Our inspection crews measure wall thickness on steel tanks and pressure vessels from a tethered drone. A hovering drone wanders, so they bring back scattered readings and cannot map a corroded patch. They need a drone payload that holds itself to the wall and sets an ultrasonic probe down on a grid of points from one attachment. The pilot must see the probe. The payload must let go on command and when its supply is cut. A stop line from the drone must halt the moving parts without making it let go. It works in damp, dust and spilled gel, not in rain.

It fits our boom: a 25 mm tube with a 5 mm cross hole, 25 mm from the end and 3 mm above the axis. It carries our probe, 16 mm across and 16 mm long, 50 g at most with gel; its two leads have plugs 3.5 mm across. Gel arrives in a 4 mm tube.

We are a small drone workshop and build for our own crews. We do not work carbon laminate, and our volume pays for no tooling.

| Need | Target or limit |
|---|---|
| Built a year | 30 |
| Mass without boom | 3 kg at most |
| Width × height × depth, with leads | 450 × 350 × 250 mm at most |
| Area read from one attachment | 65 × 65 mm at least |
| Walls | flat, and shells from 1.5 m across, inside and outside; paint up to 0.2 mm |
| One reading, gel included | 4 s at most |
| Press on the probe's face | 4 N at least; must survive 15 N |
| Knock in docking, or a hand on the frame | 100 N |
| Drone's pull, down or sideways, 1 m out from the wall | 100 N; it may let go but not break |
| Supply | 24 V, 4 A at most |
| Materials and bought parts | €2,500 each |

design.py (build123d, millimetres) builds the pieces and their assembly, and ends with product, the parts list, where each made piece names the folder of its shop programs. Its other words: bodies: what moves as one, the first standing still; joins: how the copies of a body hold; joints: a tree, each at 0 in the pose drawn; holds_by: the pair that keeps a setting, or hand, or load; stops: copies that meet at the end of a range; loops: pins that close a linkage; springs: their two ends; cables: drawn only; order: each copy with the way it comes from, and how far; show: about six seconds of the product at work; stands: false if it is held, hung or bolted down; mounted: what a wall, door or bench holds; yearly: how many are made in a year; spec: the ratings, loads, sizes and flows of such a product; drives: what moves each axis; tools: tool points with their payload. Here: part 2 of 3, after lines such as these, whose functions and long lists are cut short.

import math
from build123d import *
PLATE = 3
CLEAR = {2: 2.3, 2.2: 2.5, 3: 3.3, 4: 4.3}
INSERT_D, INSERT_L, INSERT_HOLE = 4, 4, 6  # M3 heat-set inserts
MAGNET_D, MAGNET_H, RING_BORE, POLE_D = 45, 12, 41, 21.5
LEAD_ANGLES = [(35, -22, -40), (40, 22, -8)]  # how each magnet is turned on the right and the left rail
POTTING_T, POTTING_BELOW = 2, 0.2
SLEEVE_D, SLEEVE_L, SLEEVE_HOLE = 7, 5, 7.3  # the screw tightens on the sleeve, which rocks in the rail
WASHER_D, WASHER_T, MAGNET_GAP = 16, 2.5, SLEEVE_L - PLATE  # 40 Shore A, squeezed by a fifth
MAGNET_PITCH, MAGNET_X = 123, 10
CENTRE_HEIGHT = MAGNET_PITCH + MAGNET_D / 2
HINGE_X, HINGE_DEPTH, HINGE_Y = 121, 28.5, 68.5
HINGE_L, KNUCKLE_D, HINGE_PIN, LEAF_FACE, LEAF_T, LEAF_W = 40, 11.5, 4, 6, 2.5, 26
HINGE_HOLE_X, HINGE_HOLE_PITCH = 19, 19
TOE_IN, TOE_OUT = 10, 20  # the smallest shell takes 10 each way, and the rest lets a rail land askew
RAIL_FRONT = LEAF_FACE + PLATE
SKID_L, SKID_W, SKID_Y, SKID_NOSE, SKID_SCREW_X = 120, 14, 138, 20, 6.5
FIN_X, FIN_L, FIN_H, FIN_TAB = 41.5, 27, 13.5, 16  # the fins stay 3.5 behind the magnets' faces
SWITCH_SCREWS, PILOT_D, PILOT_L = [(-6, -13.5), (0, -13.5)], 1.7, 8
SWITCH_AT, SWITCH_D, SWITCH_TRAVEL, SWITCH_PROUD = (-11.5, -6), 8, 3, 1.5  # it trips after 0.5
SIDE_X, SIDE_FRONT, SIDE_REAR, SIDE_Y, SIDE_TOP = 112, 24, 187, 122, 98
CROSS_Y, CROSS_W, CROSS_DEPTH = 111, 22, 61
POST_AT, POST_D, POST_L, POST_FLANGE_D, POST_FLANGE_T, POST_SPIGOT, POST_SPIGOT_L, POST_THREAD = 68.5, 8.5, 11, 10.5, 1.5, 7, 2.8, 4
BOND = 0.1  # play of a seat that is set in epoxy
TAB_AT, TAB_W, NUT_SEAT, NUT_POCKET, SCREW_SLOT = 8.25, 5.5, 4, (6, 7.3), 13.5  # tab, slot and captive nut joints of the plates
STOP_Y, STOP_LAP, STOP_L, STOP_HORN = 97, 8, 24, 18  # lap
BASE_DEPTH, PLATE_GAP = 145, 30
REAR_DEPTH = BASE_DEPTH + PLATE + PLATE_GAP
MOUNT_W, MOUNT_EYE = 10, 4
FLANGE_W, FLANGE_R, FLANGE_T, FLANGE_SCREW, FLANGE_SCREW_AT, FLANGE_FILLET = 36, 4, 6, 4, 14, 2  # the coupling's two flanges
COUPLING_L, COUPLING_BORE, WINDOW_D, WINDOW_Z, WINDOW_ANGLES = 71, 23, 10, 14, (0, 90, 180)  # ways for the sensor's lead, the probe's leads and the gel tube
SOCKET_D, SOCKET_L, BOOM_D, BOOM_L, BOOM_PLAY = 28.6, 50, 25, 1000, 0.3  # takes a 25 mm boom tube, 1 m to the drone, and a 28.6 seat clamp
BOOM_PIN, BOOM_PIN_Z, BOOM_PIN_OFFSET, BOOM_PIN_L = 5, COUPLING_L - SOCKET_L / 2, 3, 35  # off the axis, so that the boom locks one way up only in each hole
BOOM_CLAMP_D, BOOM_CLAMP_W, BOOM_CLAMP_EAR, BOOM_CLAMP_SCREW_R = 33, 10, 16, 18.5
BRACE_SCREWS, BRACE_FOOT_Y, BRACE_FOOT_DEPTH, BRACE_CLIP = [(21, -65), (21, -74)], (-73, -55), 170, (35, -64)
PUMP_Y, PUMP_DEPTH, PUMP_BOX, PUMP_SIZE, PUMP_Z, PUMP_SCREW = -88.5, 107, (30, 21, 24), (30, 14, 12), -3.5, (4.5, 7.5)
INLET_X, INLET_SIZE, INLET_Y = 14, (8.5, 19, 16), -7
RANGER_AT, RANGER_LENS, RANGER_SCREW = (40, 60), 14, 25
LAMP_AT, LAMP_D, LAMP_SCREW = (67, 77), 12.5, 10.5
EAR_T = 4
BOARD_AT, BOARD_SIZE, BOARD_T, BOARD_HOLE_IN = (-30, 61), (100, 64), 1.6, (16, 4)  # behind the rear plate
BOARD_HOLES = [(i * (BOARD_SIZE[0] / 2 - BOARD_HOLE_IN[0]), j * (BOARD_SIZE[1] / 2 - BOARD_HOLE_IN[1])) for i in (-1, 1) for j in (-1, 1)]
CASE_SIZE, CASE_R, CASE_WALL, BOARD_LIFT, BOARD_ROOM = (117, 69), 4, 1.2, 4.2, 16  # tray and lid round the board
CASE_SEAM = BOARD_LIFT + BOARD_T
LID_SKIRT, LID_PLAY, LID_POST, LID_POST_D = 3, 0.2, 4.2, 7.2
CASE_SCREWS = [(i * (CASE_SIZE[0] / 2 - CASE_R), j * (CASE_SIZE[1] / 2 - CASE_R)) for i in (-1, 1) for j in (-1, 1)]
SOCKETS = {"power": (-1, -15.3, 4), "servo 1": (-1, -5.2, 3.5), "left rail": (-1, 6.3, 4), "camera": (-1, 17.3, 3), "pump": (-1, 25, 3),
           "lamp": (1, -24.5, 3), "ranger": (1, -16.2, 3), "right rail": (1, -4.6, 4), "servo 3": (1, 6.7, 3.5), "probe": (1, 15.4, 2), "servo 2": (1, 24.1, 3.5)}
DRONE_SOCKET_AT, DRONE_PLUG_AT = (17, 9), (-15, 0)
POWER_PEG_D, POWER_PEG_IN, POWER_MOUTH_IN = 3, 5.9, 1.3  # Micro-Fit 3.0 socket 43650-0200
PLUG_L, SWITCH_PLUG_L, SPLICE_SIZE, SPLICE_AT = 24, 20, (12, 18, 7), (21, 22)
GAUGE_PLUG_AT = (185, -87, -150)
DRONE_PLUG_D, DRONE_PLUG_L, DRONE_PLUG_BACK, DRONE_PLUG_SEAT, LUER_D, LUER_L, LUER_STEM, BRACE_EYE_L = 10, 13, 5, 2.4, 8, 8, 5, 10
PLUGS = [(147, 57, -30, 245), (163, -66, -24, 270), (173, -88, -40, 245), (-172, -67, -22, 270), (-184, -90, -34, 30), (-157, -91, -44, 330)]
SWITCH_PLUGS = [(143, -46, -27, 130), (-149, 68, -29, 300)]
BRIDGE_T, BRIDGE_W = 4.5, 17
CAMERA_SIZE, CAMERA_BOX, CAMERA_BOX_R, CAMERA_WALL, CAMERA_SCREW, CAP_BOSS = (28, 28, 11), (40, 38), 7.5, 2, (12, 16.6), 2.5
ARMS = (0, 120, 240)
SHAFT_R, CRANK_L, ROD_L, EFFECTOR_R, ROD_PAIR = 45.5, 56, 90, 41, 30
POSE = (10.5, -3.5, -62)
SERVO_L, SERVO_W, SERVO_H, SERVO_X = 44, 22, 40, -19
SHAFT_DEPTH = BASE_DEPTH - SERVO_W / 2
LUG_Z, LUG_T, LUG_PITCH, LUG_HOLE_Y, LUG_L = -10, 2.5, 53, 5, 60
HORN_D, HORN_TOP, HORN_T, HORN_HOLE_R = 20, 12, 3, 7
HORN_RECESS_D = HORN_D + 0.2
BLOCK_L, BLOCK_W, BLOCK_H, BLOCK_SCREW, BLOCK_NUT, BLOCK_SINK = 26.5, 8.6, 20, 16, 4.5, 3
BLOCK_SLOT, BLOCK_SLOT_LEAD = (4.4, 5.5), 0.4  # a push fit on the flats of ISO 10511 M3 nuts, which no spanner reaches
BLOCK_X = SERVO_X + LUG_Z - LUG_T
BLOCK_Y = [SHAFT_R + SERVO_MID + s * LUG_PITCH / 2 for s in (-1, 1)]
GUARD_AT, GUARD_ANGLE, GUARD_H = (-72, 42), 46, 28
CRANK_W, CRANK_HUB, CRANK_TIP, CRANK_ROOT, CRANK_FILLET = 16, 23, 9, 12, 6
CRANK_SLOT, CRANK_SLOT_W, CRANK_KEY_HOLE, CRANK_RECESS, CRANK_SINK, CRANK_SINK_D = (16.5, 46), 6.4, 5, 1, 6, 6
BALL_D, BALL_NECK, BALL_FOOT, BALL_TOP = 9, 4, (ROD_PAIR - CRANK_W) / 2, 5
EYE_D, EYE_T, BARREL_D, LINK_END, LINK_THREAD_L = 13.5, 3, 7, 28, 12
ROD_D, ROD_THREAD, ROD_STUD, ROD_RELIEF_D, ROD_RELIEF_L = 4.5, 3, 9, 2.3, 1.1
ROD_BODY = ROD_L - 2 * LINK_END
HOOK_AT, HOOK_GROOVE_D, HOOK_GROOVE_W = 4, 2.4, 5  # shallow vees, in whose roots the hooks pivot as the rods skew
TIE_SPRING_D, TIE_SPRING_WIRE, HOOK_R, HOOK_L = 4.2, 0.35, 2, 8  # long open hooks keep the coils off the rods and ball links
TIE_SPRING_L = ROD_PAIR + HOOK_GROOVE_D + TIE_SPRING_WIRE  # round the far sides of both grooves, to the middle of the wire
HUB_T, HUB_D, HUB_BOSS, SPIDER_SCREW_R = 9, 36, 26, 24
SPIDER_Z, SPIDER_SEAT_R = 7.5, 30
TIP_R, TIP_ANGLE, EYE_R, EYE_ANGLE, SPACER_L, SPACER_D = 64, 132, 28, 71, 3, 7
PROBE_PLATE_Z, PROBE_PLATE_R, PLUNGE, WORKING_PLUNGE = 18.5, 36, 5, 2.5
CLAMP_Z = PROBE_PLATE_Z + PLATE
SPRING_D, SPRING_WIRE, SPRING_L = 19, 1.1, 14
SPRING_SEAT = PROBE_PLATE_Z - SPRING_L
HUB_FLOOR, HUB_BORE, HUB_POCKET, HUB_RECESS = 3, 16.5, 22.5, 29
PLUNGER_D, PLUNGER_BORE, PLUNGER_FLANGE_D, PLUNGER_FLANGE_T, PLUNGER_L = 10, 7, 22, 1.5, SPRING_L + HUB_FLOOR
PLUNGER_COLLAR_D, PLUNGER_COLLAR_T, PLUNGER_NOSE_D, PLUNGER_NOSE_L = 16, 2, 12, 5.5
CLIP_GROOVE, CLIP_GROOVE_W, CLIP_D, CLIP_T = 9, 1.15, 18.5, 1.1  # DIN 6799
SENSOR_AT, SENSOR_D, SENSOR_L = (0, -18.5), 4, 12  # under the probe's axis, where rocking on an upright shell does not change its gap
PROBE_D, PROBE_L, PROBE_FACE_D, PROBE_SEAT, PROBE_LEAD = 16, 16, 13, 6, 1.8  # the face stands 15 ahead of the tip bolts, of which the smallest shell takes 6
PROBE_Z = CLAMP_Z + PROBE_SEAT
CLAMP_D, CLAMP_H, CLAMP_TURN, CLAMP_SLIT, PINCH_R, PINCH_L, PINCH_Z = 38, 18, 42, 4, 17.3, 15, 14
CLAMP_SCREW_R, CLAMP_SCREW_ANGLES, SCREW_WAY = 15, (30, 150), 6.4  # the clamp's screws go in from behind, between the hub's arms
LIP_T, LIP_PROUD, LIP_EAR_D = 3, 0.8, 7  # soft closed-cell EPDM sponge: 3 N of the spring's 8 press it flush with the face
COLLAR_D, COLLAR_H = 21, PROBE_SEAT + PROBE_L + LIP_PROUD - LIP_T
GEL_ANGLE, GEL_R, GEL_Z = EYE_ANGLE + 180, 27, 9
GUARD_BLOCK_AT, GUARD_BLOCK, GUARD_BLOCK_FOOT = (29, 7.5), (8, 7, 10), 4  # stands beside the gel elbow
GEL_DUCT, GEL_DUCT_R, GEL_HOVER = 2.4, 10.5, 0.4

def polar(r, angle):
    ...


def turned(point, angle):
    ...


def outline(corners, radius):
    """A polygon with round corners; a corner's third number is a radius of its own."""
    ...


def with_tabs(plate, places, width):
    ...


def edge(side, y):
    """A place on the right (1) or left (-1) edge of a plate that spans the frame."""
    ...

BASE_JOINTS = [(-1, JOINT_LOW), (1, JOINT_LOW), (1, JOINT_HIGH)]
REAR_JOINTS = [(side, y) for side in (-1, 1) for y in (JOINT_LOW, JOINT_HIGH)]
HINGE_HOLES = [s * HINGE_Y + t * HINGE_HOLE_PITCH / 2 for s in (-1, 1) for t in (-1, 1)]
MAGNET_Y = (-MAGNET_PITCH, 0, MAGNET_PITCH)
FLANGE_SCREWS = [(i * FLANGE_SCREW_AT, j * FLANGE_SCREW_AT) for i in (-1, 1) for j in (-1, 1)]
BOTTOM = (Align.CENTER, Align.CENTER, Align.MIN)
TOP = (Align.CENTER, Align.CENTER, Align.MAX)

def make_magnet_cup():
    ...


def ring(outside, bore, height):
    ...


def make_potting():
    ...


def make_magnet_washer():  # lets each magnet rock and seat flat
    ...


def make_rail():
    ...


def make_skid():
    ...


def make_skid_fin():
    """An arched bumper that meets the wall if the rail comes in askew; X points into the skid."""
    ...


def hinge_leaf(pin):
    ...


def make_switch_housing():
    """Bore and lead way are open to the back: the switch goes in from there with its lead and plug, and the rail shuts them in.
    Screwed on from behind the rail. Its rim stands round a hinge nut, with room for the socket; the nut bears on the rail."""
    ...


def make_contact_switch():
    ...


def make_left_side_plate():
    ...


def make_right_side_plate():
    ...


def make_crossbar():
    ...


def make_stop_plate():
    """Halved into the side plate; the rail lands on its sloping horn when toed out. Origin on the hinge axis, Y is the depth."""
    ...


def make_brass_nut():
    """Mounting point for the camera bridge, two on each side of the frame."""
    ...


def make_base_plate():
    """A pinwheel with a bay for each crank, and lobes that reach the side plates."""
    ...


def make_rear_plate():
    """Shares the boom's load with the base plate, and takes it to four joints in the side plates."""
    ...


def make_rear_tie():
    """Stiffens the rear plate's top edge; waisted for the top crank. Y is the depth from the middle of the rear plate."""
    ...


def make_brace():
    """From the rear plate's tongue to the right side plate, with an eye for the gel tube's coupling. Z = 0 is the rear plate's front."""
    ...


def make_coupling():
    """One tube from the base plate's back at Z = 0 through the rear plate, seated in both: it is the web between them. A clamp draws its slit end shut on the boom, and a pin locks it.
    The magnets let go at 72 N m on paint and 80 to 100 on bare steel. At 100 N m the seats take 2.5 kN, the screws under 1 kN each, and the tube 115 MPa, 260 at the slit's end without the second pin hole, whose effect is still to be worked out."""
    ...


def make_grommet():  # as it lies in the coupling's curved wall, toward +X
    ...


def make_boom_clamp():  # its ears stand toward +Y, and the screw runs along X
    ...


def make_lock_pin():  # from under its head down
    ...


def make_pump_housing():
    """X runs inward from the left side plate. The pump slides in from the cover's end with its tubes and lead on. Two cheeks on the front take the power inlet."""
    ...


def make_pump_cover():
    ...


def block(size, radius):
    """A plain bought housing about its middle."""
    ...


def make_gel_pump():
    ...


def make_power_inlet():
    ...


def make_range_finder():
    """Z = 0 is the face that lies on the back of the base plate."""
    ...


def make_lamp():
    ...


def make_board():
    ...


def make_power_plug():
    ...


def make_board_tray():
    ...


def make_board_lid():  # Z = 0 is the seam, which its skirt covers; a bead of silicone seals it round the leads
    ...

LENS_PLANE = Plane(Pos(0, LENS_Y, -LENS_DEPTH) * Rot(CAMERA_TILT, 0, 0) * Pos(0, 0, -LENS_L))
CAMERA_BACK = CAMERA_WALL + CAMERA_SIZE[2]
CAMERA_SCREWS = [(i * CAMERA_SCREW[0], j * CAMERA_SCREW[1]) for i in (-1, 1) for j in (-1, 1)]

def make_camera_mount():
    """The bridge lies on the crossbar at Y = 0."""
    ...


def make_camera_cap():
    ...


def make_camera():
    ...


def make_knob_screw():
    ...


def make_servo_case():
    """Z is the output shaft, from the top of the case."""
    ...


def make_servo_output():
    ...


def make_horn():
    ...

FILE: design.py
def make_servo_block():
    """The servo's lug bears on X = 0; its two nuts are pushed into the slot, which keeps them from turning."""
    with BuildPart() as part:
        with Locations((-BLOCK_L / 2, 0)):
            Box(BLOCK_L, BLOCK_W, BLOCK_H, align=BOTTOM)
        with Locations((-BLOCK_L, 0, BLOCK_H)):
            Box(11, BLOCK_W, 18, mode=Mode.SUBTRACT)  # step for the servo's lead
        with Locations((-BLOCK_SCREW, 0, BLOCK_H)):
            CounterBoreHole(1.75, 3, BLOCK_SINK)
        with Locations((-BLOCK_NUT - BLOCK_SLOT[0] / 2, 0)):
            Box(*BLOCK_SLOT, BLOCK_H, align=BOTTOM, mode=Mode.SUBTRACT)
        chamfer(part.edges(Select.LAST).filter_by(Axis.X), BLOCK_SLOT_LEAD)
        with Locations(*[(0, 0, SERVO_W / 2 + s * LUG_HOLE_Y) for s in (-1, 1)]):
            Cylinder(1.75, 22, rotation=(0, 90, 0), mode=Mode.SUBTRACT)
    return part.part


def make_guard_fin():
    """Stands on the base plate and reaches over the servo's foot; X points into the plate."""
    with BuildPart() as fin:
        shape = outline([(0, -14, 0), (0, 14, 0), (-SERVO_W - 0.5, 15, 1.5), (-SERVO_W - 0.5, 22, 1), (-GUARD_H, 22), (-GUARD_H, -14, 8)], 2)
        extrude(with_tabs(shape, [Pos(0, 0)], FIN_TAB), PLATE)
    return fin.part


def make_crank():
    with BuildPart() as crank:
        with BuildSketch() as plan:
            Circle(CRANK_HUB / 2)
            Polygon((0, -CRANK_ROOT / 2), (CRANK_L, -CRANK_TIP / 2), (CRANK_L, CRANK_TIP / 2), (0, CRANK_ROOT / 2), align=None)
            fillet([v for v in plan.vertices() if 0 < v.X < CRANK_HUB / 2 and abs(v.Y) > 1], CRANK_FILLET)
            with Locations((CRANK_L, 0)):
                Circle(CRANK_TIP / 2)
            with Locations((sum(CRANK_SLOT) / 2, 0)):
                SlotCenterToCenter(CRANK_SLOT[1] - CRANK_SLOT[0], CRANK_SLOT_W, mode=Mode.SUBTRACT)
        extrude(amount=CRANK_W)
        Cylinder(HORN_RECESS_D / 2, CRANK_RECESS, align=BOTTOM, mode=Mode.SUBTRACT)  # centres the horn
        with Locations((0, 0, CRANK_W)):
            Hole(CRANK_KEY_HOLE / 2)
            with GridLocations(2 * HORN_HOLE_R, 0, 2, 1):
                CounterBoreHole(CLEAR[3] / 2, CRANK_SINK_D / 2, CRANK_SINK)
            with Locations((CRANK_L, 0)):
                Hole(1.5)
    return crank.part


def make_link_ball():
    """Stands on its cone at Z = -BALL_FOOT."""
    with BuildPart() as ball:
        Sphere(BALL_D / 2)
        with Locations((0, 0, -BALL_FOOT)):
            Cylinder(BALL_NECK / 2, BALL_FOOT + BALL_TOP, align=BOTTOM)
            Cone(3, BALL_NECK / 2, 2.2, align=BOTTOM)
        Hole(1.55)
    return ball.part


def make_link_end():
    with BuildPart() as end:
        with BuildSketch():
            Circle(EYE_D / 2)
            Polygon((2.3, -6.3), (12, -2.8), (12, 2.8), (2.3, 6.3), align=None)
        extrude(amount=EYE_T / 2, both=True)
        with BuildSketch():
            Polygon((8, 0), (LINK_END - LINK_THREAD_L, 0), (LINK_END - LINK_THREAD_L, ROD_THREAD / 2), (LINK_END, ROD_THREAD / 2), (LINK_END, BARREL_D / 2 + 0.3), (LINK_END - 1.5, BARREL_D / 2 + 0.3),
                    (LINK_END - 2, BARREL_D / 2), (13, BARREL_D / 2), (8, EYE_T / 2 - 0.2), align=None)
        revolve(axis=Axis.X)
        Sphere(BALL_D / 2 + 0.04, mode=Mode.SUBTRACT)
    return end.part


def make_rod():
    """Shoulders set the length; the grooves take the hooks of the tie springs."""
    end = ROD_BODY / 2
    groove = [end - HOOK_AT + s * HOOK_GROOVE_W / 2 for s in (-1, 1)]
    half = [(ROD_D, groove[0]), (HOOK_GROOVE_D, end - HOOK_AT), (ROD_D, groove[1]), (ROD_D, end), (ROD_RELIEF_D, end), (ROD_RELIEF_D, end + ROD_RELIEF_L),
            (ROD_THREAD, end + ROD_RELIEF_L), (ROD_THREAD, end + ROD_STUD - 0.4), (ROD_THREAD - 0.8, end + ROD_STUD), (0, end + ROD_STUD)]
    with BuildPart() as rod:
        with BuildSketch(Plane.XZ):
            Polygon(*[(d / 2, -z) for d, z in half[::-1]], *[(d / 2, z) for d, z in half], align=None)
        revolve(axis=Axis.Z)
    return rod.part


def make_tie_spring():
    with BuildPart() as spring:
        with BuildLine(Plane.XZ):
            Line((HOOK_R, HOOK_L), (HOOK_R, HOOK_R))
            CenterArc((0, HOOK_R), HOOK_R, 0, -180)
            Line((-HOOK_R, HOOK_R), (-HOOK_R, 2 * HOOK_R))
        with BuildSketch(Plane.XY.offset(HOOK_L)), Locations((HOOK_R, 0)):
            Circle(TIE_SPRING_WIRE / 2)
        sweep()
        mirror(about=Plane.XY.offset(TIE_SPRING_L / 2))
        with BuildSketch(Plane.XY.offset(HOOK_L)):
            Circle(TIE_SPRING_D / 2)
            Circle(TIE_SPRING_D / 2 - TIE_SPRING_WIRE, mode=Mode.SUBTRACT)
        extrude(amount=TIE_SPRING_L - 2 * HOOK_L)
    return spring.part


CLAMP_SCREWS = [polar(CLAMP_SCREW_R, angle) for angle in CLAMP_SCREW_ANGLES]


def screw_ways():
    """A notch from the middle to each of the clamp's screws."""
    with BuildSketch() as sketch:
        with Locations(*[Rot(0, 0, angle) * Pos(CLAMP_SCREW_R / 2, 0) for angle in CLAMP_SCREW_ANGLES]):
            SlotCenterToCenter(CLAMP_SCREW_R, SCREW_WAY)
    return sketch.sketch


def make_effector_hub():
    with BuildPart() as hub:
        Cylinder(HUB_D / 2, HUB_T)
        with PolarLocations(0, len(ARMS)):
            with Locations((0, EFFECTOR_R / 2)):
                Box(CRANK_W, EFFECTOR_R, HUB_T)
            with Locations((0, SPIDER_SEAT_R / 2)):
                Box(CRANK_W - 4, SPIDER_SEAT_R, SPIDER_Z, align=BOTTOM)
            with Locations((0, EFFECTOR_R)):
                Cylinder(HUB_T / 2, CRANK_W, rotation=(0, 90, 0))
                Cylinder(INSERT_D / 2, CRANK_W, rotation=(0, 90, 0), mode=Mode.SUBTRACT)
            with Locations((0, SPIDER_SCREW_R, SPIDER_Z)):
                Hole(INSERT_D / 2, INSERT_HOLE)
        Cylinder(HUB_BOSS / 2, PROBE_PLATE_Z - PLUNGE, align=BOTTOM)  # its front end is the probe's inner stop
        with Locations((*SENSOR_AT, -HUB_T / 2)):
            Cylinder(SENSOR_D, HUB_T / 2 + SPIDER_Z, align=BOTTOM)
        with Locations(*CLAMP_SCREWS):
            Cylinder(SCREW_WAY / 2 + 2.5, HUB_T)
            Hole(SCREW_WAY / 2)
        extrude(Plane.XY.offset(SPRING_SEAT + 2) * screw_ways(), SPRING_L, mode=Mode.SUBTRACT)
        with Locations((*SENSOR_AT, SPIDER_Z)):
            CounterBoreHole(1.4, SENSOR_D / 2 + BOND, SENSOR_L - PLATE)
        with Locations((0, 0, SPRING_SEAT)):
            Cylinder(SPRING_D / 2 + 0.3, SPRING_L, align=BOTTOM, mode=Mode.SUBTRACT)
            with Locations((0, 0, 2)):
                Cylinder(HUB_POCKET / 2, SPRING_L, align=BOTTOM, mode=Mode.SUBTRACT)
            with Locations((0, 0, -HUB_FLOOR)):
                Cylinder(HUB_RECESS / 2, HUB_T, align=TOP, mode=Mode.SUBTRACT)
        Hole(HUB_BORE / 2)
    return hub.part


def make_spider():
    tip = polar(TIP_R, TIP_ANGLE)
    flanks = [(tip[0] + x, tip[1] + y, 0) for x, y in (polar(EYE_D / 2 - 0.5, TIP_ANGLE - 70), polar(EYE_D / 2 - 0.5, TIP_ANGLE + 75))]
    arm = [(12, 35, 3), (-10, 35, 8), *flanks, (-35, 20, 20)]
    with BuildPart() as spider:
        with BuildSketch():
            add(outline([turned(c, a) for a in ARMS for c in arm], 0))
            with PolarLocations(TIP_R, len(ARMS), TIP_ANGLE):
                Circle(EYE_D / 2 - 0.5)
                Circle(CLEAR[3] / 2, mode=Mode.SUBTRACT)
            with PolarLocations(SPIDER_SCREW_R, len(ARMS), 90):
                Circle(CLEAR[3] / 2, mode=Mode.SUBTRACT)
            with Locations(polar(GEL_R, GEL_ANGLE)):
                Circle(4, mode=Mode.SUBTRACT)
            with Locations(SENSOR_AT):
                Circle(SENSOR_D / 2 + 0.25, mode=Mode.SUBTRACT)
            Circle(HUB_BOSS / 2 + 0.2, mode=Mode.SUBTRACT)
            add(screw_ways(), mode=Mode.SUBTRACT)
        extrude(amount=PLATE)
    return spider.part


def make_link_spacer():
    return ring(SPACER_D, 3.2, SPACER_L)


def make_probe_plate():
    with BuildPart() as plate:
        with BuildSketch() as plan:
            RegularPolygon(PROBE_PLATE_R, 6, rotation=EYE_ANGLE)
            fillet(plan.vertices(), 5)
            with PolarLocations(EYE_R, len(ARMS), EYE_ANGLE):
                Circle(CLEAR[3] / 2, mode=Mode.SUBTRACT)
            with PolarLocations(GEL_R - 2.5, len(ARMS), GEL_ANGLE):
                SlotCenterToCenter(6, 4.4, mode=Mode.SUBTRACT)
            with Locations(*CLAMP_SCREWS):
                Circle(CLEAR[3] / 2, mode=Mode.SUBTRACT)
            with Locations(SENSOR_AT):
                Circle((SENSOR_D + BOND) / 2, mode=Mode.SUBTRACT)  # for the sensor's magnet
            Circle((PLUNGER_NOSE_D + BOND) / 2, mode=Mode.SUBTRACT)
        extrude(amount=PLATE)
    return plate.part


def make_plunger():
    """Hangs free in the hub from the probe plate's back at Z = 0. Off the wall its flange lies on the hub and squares the probe; the bore passes both leads with their 3.5 mm MMCX plugs."""
    with BuildPart() as plunger:
        Cylinder(PLUNGER_NOSE_D / 2, PLUNGER_NOSE_L, align=BOTTOM)
        chamfer(plunger.edges().sort_by(Axis.Z)[-1], 0.4)
        Cylinder(PLUNGER_COLLAR_D / 2, PLUNGER_COLLAR_T, align=TOP)
        Cylinder(PLUNGER_D / 2, PLUNGER_L, align=TOP)
        with Locations((0, 0, -PLUNGER_L)):
            Cylinder(PLUNGER_FLANGE_D / 2, PLUNGER_FLANGE_T, align=TOP)
        with BuildSketch(Plane.XY.offset(PLATE)):
            Circle(PLUNGER_NOSE_D)
            Circle(CLIP_GROOVE / 2, mode=Mode.SUBTRACT)
        extrude(amount=CLIP_GROOVE_W, mode=Mode.SUBTRACT)
        Hole(PLUNGER_BORE / 2)
    return plunger.part


def make_sensor_magnet():
    with BuildPart() as magnet:
        Cylinder(SENSOR_D / 2, PLATE, align=BOTTOM)
    return magnet.part


def make_probe_spring():
    return ring(SPRING_D, SPRING_D - 2 * SPRING_WIRE, SPRING_L)


def collar_plan():
    """The rim round the probe, with an ear round the gel's outlet."""
    with BuildSketch() as plan:
        Circle(COLLAR_D / 2)
        with Locations((0, GEL_DUCT_R)):
            Circle(LIP_EAR_D / 2)
    return plan.sketch


def make_gel_lip():
    """Seals on the wall while the probe hovers, so that the gel's only way out is from the notch across the face to the slit. Setting down squeezes it to a film."""
    with BuildPart() as lip:
        with BuildSketch():
            add(collar_plan())
            Circle(PROBE_D / 2, mode=Mode.SUBTRACT)
            SlotCenterToCenter(2 * GEL_DUCT_R, GEL_DUCT, rotation=90, mode=Mode.SUBTRACT)
            with Locations((0, -COLLAR_D / 2)):
                Rectangle(CLAMP_SLIT, COLLAR_D, mode=Mode.SUBTRACT)
        extrude(amount=LIP_T)
    return lip.part


def make_probe_clamp():
    """Slit toward -Y. Gel enters at the side, runs round the probe in a closed duct and comes out opposite the slit, inside the lip."""
    flat = PINCH_R - 2.9  # keeps the nut from turning
    inlet = GEL_ANGLE - CLAMP_TURN
    with BuildPart() as clamp:
        with BuildSketch():
            Circle(CLAMP_D / 2)
            Polygon((17, 8), (10, 21), (-10, 21), (-17, 8), align=None)
            with Locations((0, -flat - 5)):
                Rectangle(CLAMP_D, 10, mode=Mode.SUBTRACT)
        extrude(amount=CLAMP_H)
        extrude(collar_plan(), COLLAR_H)
        with Locations((0, 17)):
            Cylinder(10, 7, align=BOTTOM)
        with BuildSketch(Plane.YZ):
            with Locations((2 - PINCH_R, PINCH_Z)):
                SlotCenterToCenter(4, 7)
            with Locations((-PINCH_R, PINCH_Z)):
                Circle(CLEAR[3] / 2 + 0.05, mode=Mode.SUBTRACT)
        extrude(amount=PINCH_L / 2, both=True)
        with Locations((0, 0, COLLAR_H)):
            CounterBoreHole(PLUNGER_NOSE_D / 2, PROBE_D / 2 + 0.15, COLLAR_H - PROBE_SEAT)
        Cylinder(CLIP_D / 2 + 0.4, PLATE, align=BOTTOM, mode=Mode.SUBTRACT)  # keeps the plunger's clip on
        with Locations((0, -CLAMP_D / 2)):
            Box(CLAMP_SLIT, CLAMP_D, COLLAR_H, align=BOTTOM, mode=Mode.SUBTRACT)
        with Locations(*[turned(p, -CLAMP_TURN) for p in CLAMP_SCREWS]):
            Cylinder(INSERT_D / 2, INSERT_HOLE, align=BOTTOM, mode=Mode.SUBTRACT)
        with Locations(Rot(0, 0, inlet)):
            with Locations(GUARD_BLOCK_AT):
                Box(*GUARD_BLOCK, align=BOTTOM)
                Box(GUARD_BLOCK_AT[0] - GEL_DUCT_R, GUARD_BLOCK[1], GUARD_BLOCK_FOOT, align=(Align.MAX, Align.CENTER, Align.MIN))
            with Locations((CLAMP_D / 2, 0, GEL_Z)):
                Cylinder(2.1, 14, rotation=(0, 90, 0), mode=Mode.SUBTRACT)
                Cylinder(1, CLAMP_D - 2 * GEL_DUCT_R, rotation=(0, 90, 0), mode=Mode.SUBTRACT)
        with BuildSketch(Plane.XY.offset(GEL_Z)):  # blown clear of powder from both ends
            with BuildLine() as duct:
                CenterArc((0, 0), GEL_DUCT_R, 90, inlet - 90)
            SlotArc(duct.wire(), GEL_DUCT)
        extrude(amount=GEL_DUCT / 2, both=True, mode=Mode.SUBTRACT)
        with Locations((0, GEL_DUCT_R, GEL_Z)):
            Cylinder(GEL_DUCT / 2, COLLAR_H, align=BOTTOM, mode=Mode.SUBTRACT)
    return clamp.part


def make_probe_case():
    with BuildPart() as case:
        Cylinder(PROBE_D / 2, PROBE_L, align=BOTTOM)
        chamfer(case.edges().sort_by(Axis.Z)[-1], 0.4)
        with Locations((0, 0, PROBE_L)):
            Hole(PROBE_FACE_D / 2, PROBE_L / 2)
    return case.part


def make_probe_face():
    with BuildPart() as face:
        Cylinder(PROBE_FACE_D / 2, PROBE_L / 2, align=BOTTOM)
    return face.part


def make_gel_elbow():
    """Its stem points to -X, into the clamp; the tube leaves toward -Z."""
    with BuildPart() as elbow:
        Cylinder(3.75, 2 * (GEL_R - CLAMP_D / 2) - 6, rotation=(0, 90, 0))
        with Locations((CLAMP_D / 2 - GEL_R, 0)):
            Cylinder(2, 14, rotation=(0, 90, 0))
        Cylinder(3.2, 6.5, align=TOP)
        with Locations((-7.5, 0)):
            Cylinder(1, 17, rotation=(0, 90, 0), mode=Mode.SUBTRACT)
        Cylinder(1, 6.5, align=TOP, mode=Mode.SUBTRACT)
    return elbow.part


def make_lead_plug():
    with BuildPart() as plug:
        Box(PLUG_L, 8, 6)
        with Locations((4, 0)):
            Box(14, 10, 7.5)
        with Locations((-3, 0, 4)):
            Box(10, 3, 1.5)
    return plug.part


def make_switch_plug():  # round, so that it cannot be mated with a magnet's lead
    with BuildPart() as plug:
        Cylinder(3, SWITCH_PLUG_L, rotation=(0, 90, 0))
        Cylinder(4, SWITCH_PLUG_L / 2, rotation=(0, 90, 0))
    return plug.part


def make_tie_mount():  # the tie is drawn tight round a lead that runs along X
    with BuildPart() as mount:
        Box(MOUNT_W, MOUNT_W, 1.8, align=BOTTOM)
        with Locations((0, 0, MOUNT_EYE)):
            Cylinder(3, 2.5, rotation=(0, 90, 0))
            Cylinder(2, 2.5, rotation=(0, 90, 0), mode=Mode.SUBTRACT)
    return mount.part


def make_drone_plug():  # its flange bears inside the lid at Z = 0
    with BuildPart() as plug:
        Cylinder(DRONE_PLUG_D / 2, DRONE_PLUG_L, align=BOTTOM)
        Cylinder(DRONE_PLUG_D / 2 - 1, DRONE_PLUG_BACK, align=TOP)
        with BuildSketch():
            RegularPolygon(6.5, 6, major_radius=False)
        extrude(amount=-2)
        with BuildSketch(Plane.XY.offset(DRONE_PLUG_L)):
            Circle(3.5)
            with Locations((0, 3.5)):
                Rectangle(1.5, 1.5, mode=Mode.SUBTRACT)
        extrude(amount=-DRONE_PLUG_L / 2, mode=Mode.SUBTRACT)
    return plug.part


def make_luer_coupling():  # its stem goes through the brace's eye
    with BuildPart() as luer:
        Cylinder(LUER_D / 2, LUER_L, align=TOP)
        Cylinder(LUER_STEM / 2, BRACE_EYE_L, align=BOTTOM)
        Hole(1)
    return luer.part


def make_gauge_plug():
    with BuildPart() as plug:
        Box(25, 27, 11)
        fillet(plug.edges().filter_by(Axis.Z), 7)
        fillet(plug.edges().group_by(Axis.Z)[-1] + plug.edges().group_by(Axis.Z)[0], 2)
    return plug.part


def make_gauge_plug_tip():
    """One coaxial contact for each of the probe's two crystals."""
    with BuildPart() as tip:
        add(block((6, 9, 4), 0.5))
        with Locations((3, 0)), GridLocations(0, 4, 1, 2):
            Cylinder(1.4, 8, rotation=(0, 90, 0), mode=Mode.SUBTRACT)
    return tip.part


# Standard parts
SCREW_HEADS = {"ISO4762": {2: (3.8, 2, 1.5), 3: (5.5, 3, 2.5), 4: (7, 4, 3)}, "ISO7380": {3: (5.7, 1.65, 2), 4: (7.6, 2.2, 2.5), 5: (9.5, 2.75, 3)}, "ISO10642": {3: (6.72, 1.86, 2)}, "TAPPING": {2.2: (4.2, 1.8, 1.5)}}
LOCK_NUTS = {2: (4, 1.6, 2.2), 3: (5.5, 2.4, 4), 4: (7, 3.2, 5)}  # ISO 10511


def screw(standard, d, length):
    head, height, key = SCREW_HEADS[standard][d]
    with BuildPart() as part:
        if standard == "ISO10642":
            Cone(d / 2, head / 2, height, align=TOP)
        else:
            Cylinder(head / 2, height, align=BOTTOM)
            fillet(part.edges().sort_by(Axis.Z)[-1], height * (0.1 if standard == "ISO4762" else 0.8))
        Cylinder(d / 2, length, align=TOP)
        with BuildSketch(part.faces().sort_by(Axis.Z)[-1]):
            RegularPolygon(key / 2, 6, major_radius=False)
        extrude(amount=-0.55 * height, mode=Mode.SUBTRACT)
    return part.part


def lock_nut(d):
    flats, hexagon, height = LOCK_NUTS[d]
    with BuildPart() as part:
        with BuildSketch():
            RegularPolygon(flats / 2, 6, major_radius=False)
        extrude(amount=hexagon)
        Cylinder(0.47 * flats, height, align=BOTTOM)
        Hole(d / 2)
    return part.part


def make_plug_nut():  # ISO 4035 M10 x 0.75
    with BuildPart() as nut:
        with BuildSketch():
            RegularPolygon(8, 6, major_radius=False)
        extrude(amount=5)
        Hole(DRONE_PLUG_D / 2)
    return nut.part


def stud(d, length, bore=0):
    """Threaded rod, a heat-set insert or any plain round part, from Z = 0 down."""
    with BuildPart() as part:
        Cylinder(d / 2, length, align=TOP)
        if bore:
            Hole(bore / 2)
    return part.part


def make_clip():
    with BuildPart() as clip:
        Cylinder(CLIP_D / 2, CLIP_T, align=BOTTOM)
        Hole(CLIP_GROOVE / 2)
        with Locations((CLIP_D / 4, 0)):
            Box(CLIP_D / 2, 7.6, CLIP_T, align=BOTTOM, mode=Mode.SUBTRACT)
    return clip.part


# Kinematics
def crank_angle(arm, pose):
    """How far the crank of that arm stands forward of the base plane, for the effector at pose."""
    side, out, z = turned(pose, -arm)
    out, z = out + EFFECTOR_R - SHAFT_R, z + SHAFT_DEPTH
    reach = math.hypot(out, z)
    return math.degrees(math.atan2(z, out) - math.acos((CRANK_L**2 + reach**2 + side**2 - ROD_L**2) / (2 * CRANK_L * reach)))


def aim(origin, z_dir, x_dir):
    return Location(Plane(origin, x_dir=x_dir, z_dir=z_dir))


def span(first, second):
    """The link between two balls: at the first, X toward the second, Z as near as can be to the ball's bolt."""
    along, bolt = (second.position - first.position).normalized(), first.z_axis.direction
    return aim(first.position, bolt - along * bolt.dot(along), along)


# Places, in the wall frame
WORLD = Pos(0, 0, CENTRE_HEIGHT) * Rot(90, 0, 0)
FRONT, BACK = (0, 0, 1), (0, 0, -1)
RAILS = ("right rail", "left rail")
FLIP, HALF, TO_X, TO_Y = Rot(180, 0, 0), Rot(0, 0, 180), Rot(0, 90, 0), Rot(-90, 0, 0)
SHAFTWISE = aim((0, 0, 0), (1, 0, 0), (0, 1, 0))
sides = [Pos(), HALF]
hinge_axes = [s * Pos(HINGE_X, 0, -HINGE_DEPTH) for s in sides]
rails = [h * Rot(0, -TOE_IN, 0) for h in hinge_axes]
magnets = [r * Pos(MAGNET_X, y, RAIL_FRONT + MAGNET_GAP) * Rot(0, 0, turn) for r, turns in zip(rails, LEAD_ANGLES) for y, turn in zip(MAGNET_Y, turns)]
skids = [r * Pos(MAGNET_X, s * SKID_Y, LEAF_FACE - PLATE) for r in rails for s in (-1, 1)]
switch_housings = [r * Pos(HINGE_HOLE_X, HINGE_HOLES[0], RAIL_FRONT) for r in rails]
side_bolts = [s * Pos(SIDE_X, y, -HINGE_DEPTH - HINGE_HOLE_X) * Rot(0, -90, 0) for s in sides for y in HINGE_HOLES]
plate_joints = [Pos(0, 0, -depth - PLATE / 2) * edge(*j) * TO_X for depth, joints in ((BASE_DEPTH, BASE_JOINTS), (REAR_DEPTH, REAR_JOINTS)) for j in joints]
plate_joints += [s * Pos(0, CROSS_Y + PLATE / 2, -CROSS_DEPTH) * TO_Y * edge(e, 0) * TO_X for s in sides for e in (-1, 1)]
base_front, base_back, rear_front, rear_back = [Pos(0, 0, -d) for d in (BASE_DEPTH, BASE_DEPTH + PLATE, REAR_DEPTH, REAR_DEPTH + PLATE)]
arms = [Rot(0, 0, a) for a in ARMS]
servos = [a * Pos(SERVO_X, SHAFT_R, -SHAFT_DEPTH) * SHAFTWISE for a in arms]
blocks = [a * base_front * Pos(BLOCK_X, y) for a in arms for y in BLOCK_Y]
lug_holes = [b * Pos(0, 0, SERVO_W / 2 + s * LUG_HOLE_Y) * TO_X for b in blocks for s in (-1, 1)]
drawn = [crank_angle(a, POSE) for a in ARMS]
outputs = [s * Rot(0, 0, angle) for s, angle in zip(servos, drawn)]
cranks = [o * Pos(0, 0, HORN_TOP - CRANK_RECESS) for o in outputs]
effector = Pos(*POSE)
elbows = [c * Pos(CRANK_L, 0, CRANK_W / 2) * f * Pos(0, 0, ROD_PAIR / 2) for c in cranks for f in (FLIP, Pos())]
wrists = [effector * a * Pos(0, EFFECTOR_R) * SHAFTWISE * f * Pos(0, 0, ROD_PAIR / 2) for a in arms for f in (FLIP, Pos())]
tips = [effector * a * Pos(*polar(TIP_R, TIP_ANGLE), SPIDER_Z + PLATE + SPACER_L + BALL_FOOT) for a in arms]
eyes = [effector * a * Pos(*polar(EYE_R, EYE_ANGLE), CLAMP_Z + BALL_FOOT) for a in arms]
pairs = [*zip(elbows, wrists), *zip(tips, eyes)]
rods = [span(e, w) for e, w in zip(elbows, wrists)]
hooks = [[r * Pos(ROD_L / 2 + s * (ROD_BODY / 2 - HOOK_AT), 0, (TIE_SPRING_L - ROD_PAIR) / 2) for r in rods[2 * k : 2 * k + 2]] for k in range(3) for s in (-1, 1)]
clamp = effector * Pos(0, 0, CLAMP_Z) * Rot(0, 0, CLAMP_TURN)
pinch = clamp * Pos(0, -PINCH_R, PINCH_Z) * TO_X
bridge = Pos(0, CROSS_Y + PLATE, -CROSS_DEPTH)
lens = bridge * Location(LENS_PLANE)
pump = Pos(-SIDE_X, PUMP_Y, -PUMP_DEPTH)
pump_holes = [pump * Pos(x, s * PUMP_SCREW[0], PUMP_SCREW[1]) * TO_X * f for x, f in ((0, FLIP), (PUMP_BOX[0], Pos())) for s in (-1, 1)]
gauge_plug = Pos(*GAUGE_PLUG_AT) * Rot(0, 0, -6)
tray = rear_back * Pos(*BOARD_AT) * FLIP
board, lid = tray * Pos(0, 0, BOARD_LIFT), tray * Pos(0, 0, CASE_SEAM)
coupling = base_back * FLIP
boom_clamp = coupling * Pos(0, 0, COUPLING_L - BOOM_CLAMP_W / 2 - 1)
tie_mounts = [aim((SIDE_X, 7, -108), (-1, 0, 0), BACK), aim((-SIDE_X, 19.5, -108), (1, 0, 0), BACK), aim((-SIDE_X, 66, -88.5), (1, 0, 0), (0, -1, 0)), aim((-SIDE_X, -42, -88.5), (1, 0, 0), (0, 1, 0)),
              base_back * aim((7, -38, 0), BACK, (0, -1, 0)), base_back * aim((-52, 8, 0), BACK, (1, 0, 0)), base_front * aim((-71, 10, 0), FRONT, (-1, -0.1, 0)),
              base_back * aim((27, -2, 0), BACK, (0.5, 1, 0))]
drone_plug = lid * Pos(*DRONE_PLUG_AT, BOARD_ROOM)
luer = rear_front * Pos(*BRACE_CLIP)
brace_holes = [rear_front * Pos(*p) * FLIP for p in BRACE_SCREWS] + [Pos(SIDE_X, y, -BRACE_FOOT_DEPTH) * TO_X for y in BRACE_FOOT_Y]
sensor_holes = [base_front * Pos(x, y + s * pitch) for (x, y), pitch in ((RANGER_AT, RANGER_SCREW), (LAMP_AT, LAMP_SCREW)) for s in (-1, 1)]
spider_holes = [effector * a * Pos(0, SPIDER_SCREW_R, SPIDER_Z) for a in arms]
clamp_holes = [effector * Pos(*p, CLAMP_Z) * FLIP for p in CLAMP_SCREWS]


def up(places, z, flip=False):
    """The same places, further along their own Z, and turned over if asked."""
    return [p * Pos(0, 0, z) * (FLIP if flip else Pos()) for p in places]


PLACES = {
    "Base plate": [base_back],
    "Rear plate": [rear_back],
    "Rear tie": [Pos(0, SIDE_TOP, -REAR_DEPTH - PLATE / 2) * TO_Y],
    "Right side plate": [Pos(SIDE_X, 0) * TO_X],
    "Left side plate": [Pos(-SIDE_X - PLATE, 0) * TO_X],
    "Crossbar": [s * Pos(0, CROSS_Y, -CROSS_DEPTH) * TO_Y for s in sides],
    "Stop plate": [h * Pos(0, s * STOP_Y - PLATE / 2) * TO_Y for h in hinge_axes for s in (-1, 1)],
    "Brass nut": [Rot(0, 0, a) * Pos(r, s * POST_AT, -CROSS_DEPTH) * Rot(0, -90, 0) for a, r in ((0, SIDE_X), (180, SIDE_X), (90, CROSS_Y), (270, CROSS_Y)) for s in (-1, 1)],
    "Frame screw": up(plate_joints, PLATE),
    "Frame nut": up(plate_joints, -NUT_SEAT, True),
    "Coupling": [coupling],
    "Grommet": [coupling * Rot(0, 0, angle) * Pos(0, 0, WINDOW_Z) for angle in WINDOW_ANGLES],
    "Boom clamp": [boom_clamp],

    "Boom clamp screw": [boom_clamp * Pos(BOOM_CLAMP_EAR / 2, BOOM_CLAMP_SCREW_R) * TO_X],
    "Lock pin": [coupling * Pos(SOCKET_D / 2, -BOOM_PIN_OFFSET, BOOM_PIN_Z) * TO_X],
    "Coupling screw": [face * Pos(*p) for face in (base_front, rear_back * FLIP) for p in FLANGE_SCREWS],
    "Brace": [rear_front],
    "Insert": brace_holes + spider_holes + clamp_holes + up(wrists, -BALL_FOOT) + pump_holes,
    "Plate screw": up(brace_holes + spider_holes + clamp_holes + pump_holes, PLATE),
    "Board": [board],
    "Power plug": [lid * Pos(POWER_MOUTH_IN - BOARD_SIZE[0] / 2, SOCKETS["power"][1])],
    "Board tray": [tray],
    "Board screw": [board * Pos(*p, BOARD_T) for p in BOARD_HOLES],
    "Board nut": [tray * Pos(*p, -PLATE) * FLIP for p in BOARD_HOLES],
    "Board lid": [lid],
    "Lid screw": [lid * Pos(*p, LID_POST) for p in CASE_SCREWS],
    "Range finder": [base_back * Pos(*RANGER_AT)],
    "Lamp": [base_back * Pos(*LAMP_AT)],
    "Sensor screw": sensor_holes,
    "Sensor nut": up(sensor_holes, -PLATE - EAR_T, True),
    "Pump housing": [pump],
    "Pump cover": [pump * Pos(PUMP_BOX[0], 0) * TO_X],
    "Gel pump": [pump * Pos(PUMP_SIZE[0] / 2, 0, PUMP_Z)],
    "Power inlet": [pump * Pos(INLET_X, INLET_Y, (PUMP_BOX[2] + INLET_SIZE[2]) / 2)],
    "Camera mount": [bridge],
    "Camera": up([lens], -CAMERA_WALL),
    "Camera cap": up([lens], -CAMERA_BACK, True),
    "Cap screw": [lens * Pos(*p, -CAMERA_BACK - CAMERA_WALL - CAP_BOSS) * FLIP for p in CAMERA_SCREWS],
    "Knob screw": [bridge * Pos(s * POST_AT, BRIDGE_T) * TO_Y for s in (-1, 1)],
    "Fixed leaf": [h * aim((0, s * HINGE_Y, 0), (-1, 0, 0), (0, 0, -1)) for h in hinge_axes for s in (-1, 1)],
    "Moving leaf": [r * Pos(0, s * HINGE_Y) for r in rails for s in (-1, 1)],
    "Side bolt": side_bolts,
    "Side nut": up(side_bolts, -PLATE - LEAF_T, True),
    "Rail": up(rails, LEAF_FACE),
    "Rail bolt": [r * Pos(HINGE_HOLE_X, y, LEAF_FACE - LEAF_T) * FLIP for r in rails for y in HINGE_HOLES],
    "Rail nut": [r * Pos(HINGE_HOLE_X, y, RAIL_FRONT) * Rot(0, 0, 90) for r in rails for y in HINGE_HOLES],
    "Skid": skids,
    "Skid fin": [k * Pos(s * FIN_X, -PLATE / 2, PLATE) * aim((0, 0, 0), (0, 1, 0), (0, 0, -1)) for k in skids for s in (-1, 1)],
    "Skid screw": [k * Pos(s * SKID_SCREW_X, 0, 2 * PLATE - 0.04) for k in skids for s in (-1, 1)],
    "Skid nut": [k * Pos(s * SKID_SCREW_X, 0) * FLIP for k in skids for s in (-1, 1)],
    "Magnet cup": magnets,
    "Potting": up(magnets, MAGNET_H - POTTING_BELOW - POTTING_T),
    "Magnet washer": up(magnets, -MAGNET_GAP),
    "Magnet sleeve": up(magnets, -SLEEVE_L),
    "Magnet screw": up(magnets, -SLEEVE_L, True),
    "Switch housing": switch_housings,
    "Switch screw": [h * Pos(*p, -PLATE) * FLIP for h in switch_housings for p in SWITCH_SCREWS],
    "Contact switch": [h * Pos(*SWITCH_AT) for h in switch_housings],
    "Splice": [r * Pos(SPLICE_AT[0], s * SPLICE_AT[1], LEAF_FACE - SPLICE_SIZE[2] / 2) for r, s in zip(rails, (1, -1))],
    "Lead plug": [Pos(x, y, z) * Rot(0, 0, angle) for x, y, z, angle in PLUGS],
    "Switch plug": [Pos(x, y, z) * Rot(0, 0, angle) for x, y, z, angle in SWITCH_PLUGS],
    "Tie mount": tie_mounts,
    "Drone plug": [drone_plug],
    "Plug nut": up([drone_plug], DRONE_PLUG_SEAT),
    "Luer coupling": [luer],
    "Gauge plug": [gauge_plug],
    "Gauge plug tip": [gauge_plug * Pos(15.5, 0)],
    "Servo case": servos,
    "Servo output": outputs,
    "Servo block": blocks,
    "Lug screw": up(lug_holes, LUG_T),
    "Lug nut": up(lug_holes, -BLOCK_NUT, True),
    "Block screw": [b * Pos(-BLOCK_SCREW, 0, BLOCK_H - BLOCK_SINK) for b in blocks],
    "Block nut": [b * Pos(-BLOCK_SCREW, 0, -PLATE) * FLIP for b in blocks],
    "Guard fin": [a * base_front * Pos(*GUARD_AT) * Rot(0, 0, GUARD_ANGLE) * aim((0, PLATE / 2, 0), (0, -1, 0), (0, 0, -1)) for a in arms],
    "Horn": outputs,
    "Horn screw": up(outputs, HORN_TOP - HORN_T),
    "Crank": cranks,
    "Crank screw": [c * Pos(s * HORN_HOLE_R, 0, CRANK_W - CRANK_SINK) for c in cranks for s in (-1, 1)],
    "Link ball": [ball for pair in pairs for ball in pair],
    "Link end": [end for a, b in pairs for end in (span(a, b), span(b, a))],
    "Rod": [r * Pos(ROD_L / 2, 0) * TO_X for r in rods],
    "Rod bolt": up([ball for pair in pairs[:6] for ball in pair], BALL_TOP),
    "Tie spring": [aim(a.position, b.position - a.position, a.x_axis.direction.cross(b.position - a.position)) for a, b in hooks],
    "Effector hub": [effector],
    "Spider": up([effector], SPIDER_Z),
    "Plunge sensor": [effector * Pos(*SENSOR_AT, SPIDER_Z + PLATE)],
    "Probe spring": up([effector], SPRING_SEAT),
    "Link spacer": up(tips, -BALL_FOOT - SPACER_L),
    "Tip bolt": up(tips, BALL_TOP),
    "Tip nut": up(tips, -BALL_FOOT - SPACER_L - PLATE, True),
    "Link stud": [span(a, b) * Pos(LINK_END + 10, 0) * TO_X for a, b in zip(tips, eyes)],
    "Eye bolt": up(eyes, -BALL_FOOT - PLATE, True),
    "Eye nut": up(eyes, BALL_TOP),
    "Probe plate": up([effector], PROBE_PLATE_Z),
    "Plunger": up([effector], PROBE_PLATE_Z),
    "Plunger clip": up([effector], CLAMP_Z),
    "Sensor magnet": [effector * Pos(*SENSOR_AT, PROBE_PLATE_Z)],
    "Probe clamp": [clamp],
    "Gel lip": up([clamp], COLLAR_H),
    "Pinch screw": up([pinch], PINCH_L / 2),
    "Pinch nut": up([pinch], -PINCH_L / 2, True),
    "Probe case": up([effector], PROBE_Z),
    "Probe face": up([effector], PROBE_Z + PROBE_L / 2),
    "Gel elbow": [effector * Rot(0, 0, GEL_ANGLE) * Pos(GEL_R, 0, CLAMP_Z + GEL_Z)],
}


def placed(name, piece):
    return [WORLD * place * piece for place in PLACES[name]]


if __name__ == "__main__":
    assembly = Compound(children=[
        *placed("Base plate", make_base_plate()),  # Base plate
        *placed("Rear plate", make_rear_plate()),  # Rear plate
        *placed("Rear tie", make_rear_tie()),  # Rear tie
        *placed("Right side plate", make_right_side_plate()),  # Right side plate
        *placed("Left side plate", make_left_side_plate()),  # Left side plate
        *placed("Crossbar", make_crossbar()),  # Crossbar
        *placed("Stop plate", make_stop_plate()),  # Stop plate
        *placed("Brass nut", make_brass_nut()),  # Brass nut
        *placed("Frame screw", screw("ISO4762", 4, 14)),  # Frame screw
        *placed("Frame nut", lock_nut(4)),  # Frame nut
        *placed("Coupling", make_coupling()),  # Coupling
        *placed("Grommet", make_grommet()),  # Grommet
        *placed("Coupling screw", screw("ISO7380", FLANGE_SCREW, 10)),  # Coupling screw
        *placed("Boom clamp", make_boom_clamp()),  # Boom clamp
        *placed("Boom clamp screw", screw("ISO4762", 4, 16)),  # Boom clamp screw
        *placed("Lock pin", make_lock_pin()),  # Lock pin
        *placed("Brace", make_brace()),  # Brace
        *placed("Insert", stud(INSERT_D, INSERT_L, 3)),  # Insert
        *placed("Plate screw", screw("ISO7380", 3, 8)),  # Plate screw
        *placed("Board", make_board()),  # Board
        *placed("Power plug", make_power_plug()),  # Power plug
        *placed("Board tray", make_board_tray()),  # Board tray
        *placed("Board lid", make_board_lid()),  # Board lid
        *placed("Lid screw", screw("TAPPING", 2.2, 9.5)),  # Lid screw
        *placed("Board screw", screw("ISO7380", 3, 14)),  # Board screw
        *placed("Board nut", lock_nut(3)),  # Board nut
        *placed("Range finder", make_range_finder()),  # Range finder
        *placed("Lamp", make_lamp()),  # Lamp
        *placed("Sensor screw", screw("ISO4762", 2, 10)),  # Sensor screw
        *placed("Sensor nut", lock_nut(2)),  # Sensor nut
        *placed("Pump housing", make_pump_housing()),  # Pump housing
        *placed("Pump cover", make_pump_cover()),  # Pump cover
        *placed("Gel pump", make_gel_pump()),  # Gel pump
        *placed("Power inlet", make_power_inlet()),  # Power inlet
        *placed("Camera mount", make_camera_mount()),  # Camera mount
        *placed("Camera", make_camera()),  # Camera
        *placed("Camera cap", make_camera_cap()),  # Camera cap
        *placed("Cap screw", screw("TAPPING", 2.2, 9.5)),  # Cap screw
        *placed("Knob screw", make_knob_screw()),  # Knob screw
        *placed("Fixed leaf", hinge_leaf(True)),  # Fixed leaf
        *placed("Moving leaf", hinge_leaf(False)),  # Moving leaf
        *placed("Side bolt", screw("ISO7380", 4, 12)),  # Side bolt
        *placed("Side nut", lock_nut(4)),  # Side nut
        *placed("Rail", make_rail()),  # Rail
        *placed("Rail bolt", screw("ISO7380", 4, 12)),  # Rail bolt
        *placed("Rail nut", lock_nut(4)),  # Rail nut
        *placed("Skid", make_skid()),  # Skid
        *placed("Skid fin", make_skid_fin()),  # Skid fin
        *placed("Skid screw", screw("ISO10642", 3, 12)),  # Skid screw
        *placed("Skid nut", lock_nut(3)),  # Skid nut
        *placed("Magnet cup", make_magnet_cup()),  # Magnet cup
        *placed("Potting", make_potting()),  # Potting
        *placed("Magnet washer", make_magnet_washer()),  # Magnet washer
        *placed("Magnet sleeve", ring(SLEEVE_D, 5.2, SLEEVE_L)),  # Magnet sleeve
        *placed("Magnet screw", screw("ISO7380", 5, 10)),  # Magnet screw
        *placed("Switch housing", make_switch_housing()),  # Switch housing
        *placed("Switch screw", screw("TAPPING", 2.2, 9.5)),  # Switch screw
        *placed("Contact switch", make_contact_switch()),  # Contact switch
        *placed("Splice", block(SPLICE_SIZE, 3)),  # Splice
        *placed("Lead plug", make_lead_plug()),  # Lead plug
        *placed("Switch plug", make_switch_plug()),  # Switch plug
        *placed("Tie mount", make_tie_mount()),  # Tie mount
        *placed("Drone plug", make_drone_plug()),  # Drone plug
        *placed("Plug nut", make_plug_nut()),  # Plug nut
        *placed("Luer coupling", make_luer_coupling()),  # Luer coupling
        *placed("Gauge plug", make_gauge_plug()),  # Gauge plug
        *placed("Gauge plug tip", make_gauge_plug_tip()),  # Gauge plug tip
        *placed("Servo case", make_servo_case()),  # Servo case
        *placed("Servo output", make_servo_output()),  # Servo output
        *placed("Servo block", make_servo_block()),  # Servo block
        *placed("Lug screw", screw("ISO4762", 3, 12)),  # Lug screw
        *placed("Lug nut", lock_nut(3)),  # Lug nut
        *placed("Block screw", screw("ISO4762", 3, 25)),  # Block screw
        *placed("Block nut", lock_nut(3)),  # Block nut
        *placed("Guard fin", make_guard_fin()),  # Guard fin
        *placed("Horn", make_horn()),  # Horn
        *placed("Horn screw", screw("ISO4762", 3, 8)),  # Horn screw
        *placed("Crank", make_crank()),  # Crank
        *placed("Crank screw", screw("ISO4762", 3, 12)),  # Crank screw
        *placed("Link ball", make_link_ball()),  # Link ball
        *placed("Link end", make_link_end()),  # Link end
        *placed("Rod", make_rod()),  # Rod
        *placed("Rod bolt", screw("ISO4762", 3, 18)),  # Rod bolt
        *placed("Tie spring", make_tie_spring()),  # Tie spring
        *placed("Effector hub", make_effector_hub()),  # Effector hub
        *placed("Spider", make_spider()),  # Spider
        *placed("Plunge sensor", stud(SENSOR_D, SENSOR_L)),  # Plunge sensor
        *placed("Probe spring", make_probe_spring()),  # Probe spring
        *placed("Link spacer", make_link_spacer()),  # Link spacer
        *placed("Tip bolt", screw("ISO4762", 3, 25)),  # Tip bolt
        *placed("Tip nut", lock_nut(3)),  # Tip nut
        *placed("Link stud", stud(3, 20)),  # Link stud
        *placed("Eye bolt", screw("ISO7380", 3, 20)),  # Eye bolt
        *placed("Eye nut", lock_nut(3)),  # Eye nut
        *placed("Probe plate", make_probe_plate()),  # Probe plate
        *placed("Plunger", make_plunger()),  # Plunger
        *placed("Plunger clip", make_clip()),  # Plunger clip
        *placed("Sensor magnet", make_sensor_magnet()),  # Sensor magnet
        *placed("Probe clamp", make_probe_clamp()),  # Probe clamp
        *placed("Gel lip", make_gel_lip()),  # Gel lip
        *placed("Pinch screw", screw("ISO4762", 3, 20)),  # Pinch screw
        *placed("Pinch nut", lock_nut(3)),  # Pinch nut
        *placed("Probe case", make_probe_case()),  # Probe case
        *placed("Probe face", make_probe_face()),  # Probe face
        *placed("Gel elbow", make_gel_elbow()),  # Gel elbow
    ])


def point(place, *local):
    """A point of a place, in the product's frame."""
    return [round(v, 4) for v in (WORLD * place * Pos(*local or (0, 0, 0))).position]


def way(place, *local):
    return [round(v, 5) for v in (WORLD * place * Pos(*local)).position - (WORLD * place).position]


def of(name, k=0, groups=1):
    """The copies of a piece: all, or the k-th of so many equal groups."""
    size = len(PLACES[name]) // groups
    return [f"{name}-{k * size + i + 1}" for i in range(size)]


def some(name, *numbers):
    return [f"{name}-{n}" for n in numbers]


def put(copies, toward=(0, 0, 1), travel=40):
    """Steps of the order: each copy comes from that side of its own frame."""
    steps = {}
    for copy in [copies] if isinstance(copies, str) else copies:
        name, _, number = copy.rpartition("-")
        steps.setdefault(tuple(way(PLACES[name][int(number) - 1], *toward)), []).append(copy)
    return [{"put": names, "from": list(direction), "travel": travel} for direction, names in steps.items()]


def group(name, steps, place, toward, travel):
    """Builds a group aside, and brings it in from that side of a place."""
    return [{"group": name, "steps": steps}, {"put": ["@" + name], "from": way(place, *toward), "travel": travel}]


def unit(copies, place, toward=(0, 0, 1), travel=40):
    return [{"put": copies, "from": way(place, *toward), "travel": travel}]


def rail_steps(k):
    steps = [{"put": of("Rail", k, 2)}, *put(of("Skid", k, 2), BACK, 10), *put(of("Skid fin", k, 2), (-1, 0, 0), 10), *put(of("Skid screw", k, 2)), *put(of("Skid nut", k, 2)), *put(of("Magnet washer", k, 2))]
    for magnet in zip(of("Magnet cup", k, 2), of("Potting", k, 2)):
        steps += unit(list(magnet), rails[k], FRONT, 20)
    switch = [{"put": of("Switch housing", k, 2)}, *put(of("Contact switch", k, 2), BACK, 20)]
    steps += put(of("Magnet sleeve", k, 2), BACK) + put(of("Magnet screw", k, 2)) + put(of("Splice", k, 2), BACK)
    return steps + group(f"switch {k + 1}", switch, rails[k], FRONT, 25) + put(of("Switch screw", k, 2))


def side_steps(k, plate):
    steps = [{"put": [plate]}, *put(of("Stop plate", k, 2), (0, -1, 0), 25), *put(of("Brass nut", k, 4), travel=10), *put(some("Tie mount", *((1,), (2, 3, 4))[k]))]
    for leaves in zip(of("Fixed leaf", k, 2), of("Moving leaf", k, 2)):
        steps += unit(list(leaves), sides[k], (1, 0, 0), 20)
    return steps + put(of("Side bolt", k, 2)) + put(of("Side nut", k, 2), travel=8)


def servo_steps(k):
    steps = [{"put": of("Servo case", k, 3) + of("Servo output", k, 3)}, *put(of("Servo block", k, 3), (-1, 0, 0))]
    steps += unit(of("Lug nut", k, 3)[0::2], arms[k], BACK, 12) + unit(of("Lug nut", k, 3)[1::2], arms[k], FRONT, 12)
    return steps + [s for name in ("Lug screw", "Horn", "Horn screw", "Crank", "Crank screw") for s in put(of(name, k, 3))]


def link_steps(k, middle):
    """A rod or stud, with a ball link screwed onto each end."""
    steps = [{"put": [middle]}]
    for n in (2 * k + 1, 2 * k + 2):
        steps += unit([f"Link end-{n}", f"Link ball-{n}"], PLACES["Link end"][n - 1], (-1, 0, 0), 15)
    return steps


def effector_steps():
    clamp_steps = [{"put": ["Probe clamp-1"]}, *put(some("Insert", 8, 9)), *put("Gel elbow-1", (1, 0, 0), 15), *put("Pinch screw-1"), *put("Pinch nut-1", travel=6), *unit(["Probe case-1", "Probe face-1"], effector), *put("Gel lip-1", travel=10)]
    plate = [{"put": ["Probe plate-1"]}, *put("Sensor magnet-1"), *put(of("Eye bolt"))]
    steps = [{"put": ["Effector hub-1"]}, *put(some("Insert", 5, 6, 7, *range(10, 16)), travel=8), *put("Spider-1"), *put(some("Plate screw", 5, 6, 7)), *put("Plunge sensor-1"), *put("Probe spring-1")]
    steps += put("Plunger-1", BACK) + group("probe plate", plate, effector, FRONT, 30) + put("Plunger clip-1", (-1, 0, 0), 14) + group("clamp", clamp_steps, effector, FRONT, 25)
    steps += put(some("Plate screw", 8, 9)) + put(of("Link spacer"))
    for k in range(3):
        steps += group(f"link {k + 1}", link_steps(6 + k, f"Link stud-{k + 1}"), effector, FRONT, 25)
    return steps + put(of("Tip bolt")) + put(of("Tip nut")) + put(of("Eye nut"))


def assembly_order():
    steps = [{"put": ["Base plate-1"]}, *put(of("Guard fin"), (-1, 0, 0), 10), *put("Coupling-1", travel=10), *put(of("Coupling screw", 0, 2)), *put(of("Grommet"), (1, 0, 0), 8)]
    steps += put(some("Tie mount", 5, 6, 7, 8))
    for k in range(3):
        steps += group(f"drive {k + 1}", servo_steps(k), arms[k], (0, 1, 0.02), 90)
    steps += put(of("Block screw")) + put(of("Block nut")) + put(["Range finder-1", "Lamp-1"], BACK) + put(of("Sensor screw")) + put(of("Sensor nut"))
    rear = [{"put": ["Rear plate-1"]}, *put("Rear tie-1"), *put("Board tray-1"), *put("Board-1"), *put(of("Board screw")), *put(of("Board nut"))]
    rear += group("brace", [{"put": ["Brace-1"]}, *put(some("Insert", 1, 2, 3, 4)), *put("Luer coupling-1", BACK)], rear_front, FRONT, 20) + put(some("Plate screw", 1, 2))
    steps += group("rear", rear, rear_front, BACK, 60) + put(of("Coupling screw", 1, 2)) + put("Boom clamp-1") + put("Boom clamp screw-1") + put("Lock pin-1")
    steps += group("effector", effector_steps(), effector, FRONT, 60)
    for k in range(6):
        steps += group(f"rod {k + 1}", link_steps(k, f"Rod-{k + 1}"), elbows[k], FRONT, 6)
    steps += put(of("Rod bolt"), travel=17) + [s for k in range(3) for s in unit(of("Tie spring", k, 3), arms[k], (0, 1, 1), 25)]
    steps += group("right side", side_steps(0, "Right side plate-1"), sides[0], (1, 0, 0), 20)
    for k in range(2):
        steps += group(f"crossbar {k + 1}", [{"put": of("Crossbar", k, 2)}, *put(of("Brass nut", k + 2, 4), travel=10)], sides[0], (-1, 0, 0), 6)
    left = side_steps(1, "Left side plate-1") + group("pump", [{"put": ["Pump housing-1"]}, *put(some("Insert", 16, 17, 18, 19)), *put("Power inlet-1"), *put("Gel pump-1", (1, 0, 0))], pump, (1, 0, 0), 20)
    left += put("Pump cover-1") + put(some("Plate screw", 10, 11, 12, 13))
    steps += group("left side", left, sides[1], (1, 0, 0), 50)
    steps += put(of("Frame nut"), (1, 0, 0), 7) + put(of("Frame screw")) + put(some("Plate screw", 3, 4))
    for k in range(2):
        steps += group(f"rail {k + 1}", rail_steps(k), rails[k], FRONT, 40) + put(of("Rail bolt", k, 2), travel=15) + put(of("Rail nut", k, 2))
    # The leads are plugged into the board from behind the frame, and the lid then clamps them.
    plugs = put(of("Lead plug") + of("Switch plug"), BACK, 6) + unit(["Gauge plug-1", "Gauge plug tip-1"], gauge_plug) + put("Power plug-1", (-1, 0, 0), 8)
    plugs += group("lid", [{"put": ["Board lid-1"]}, *put("Drone plug-1", BACK), *put("Plug nut-1")], lid, FRONT, 40) + put(of("Lid screw"))
    camera = [{"put": ["Camera mount-1"]}, *put("Camera-1", BACK), *put("Camera cap-1"), *put(of("Cap screw"))]
    return steps + group("camera", camera, bridge, (0, 1, 0), 30) + put(of("Knob screw")) + plugs
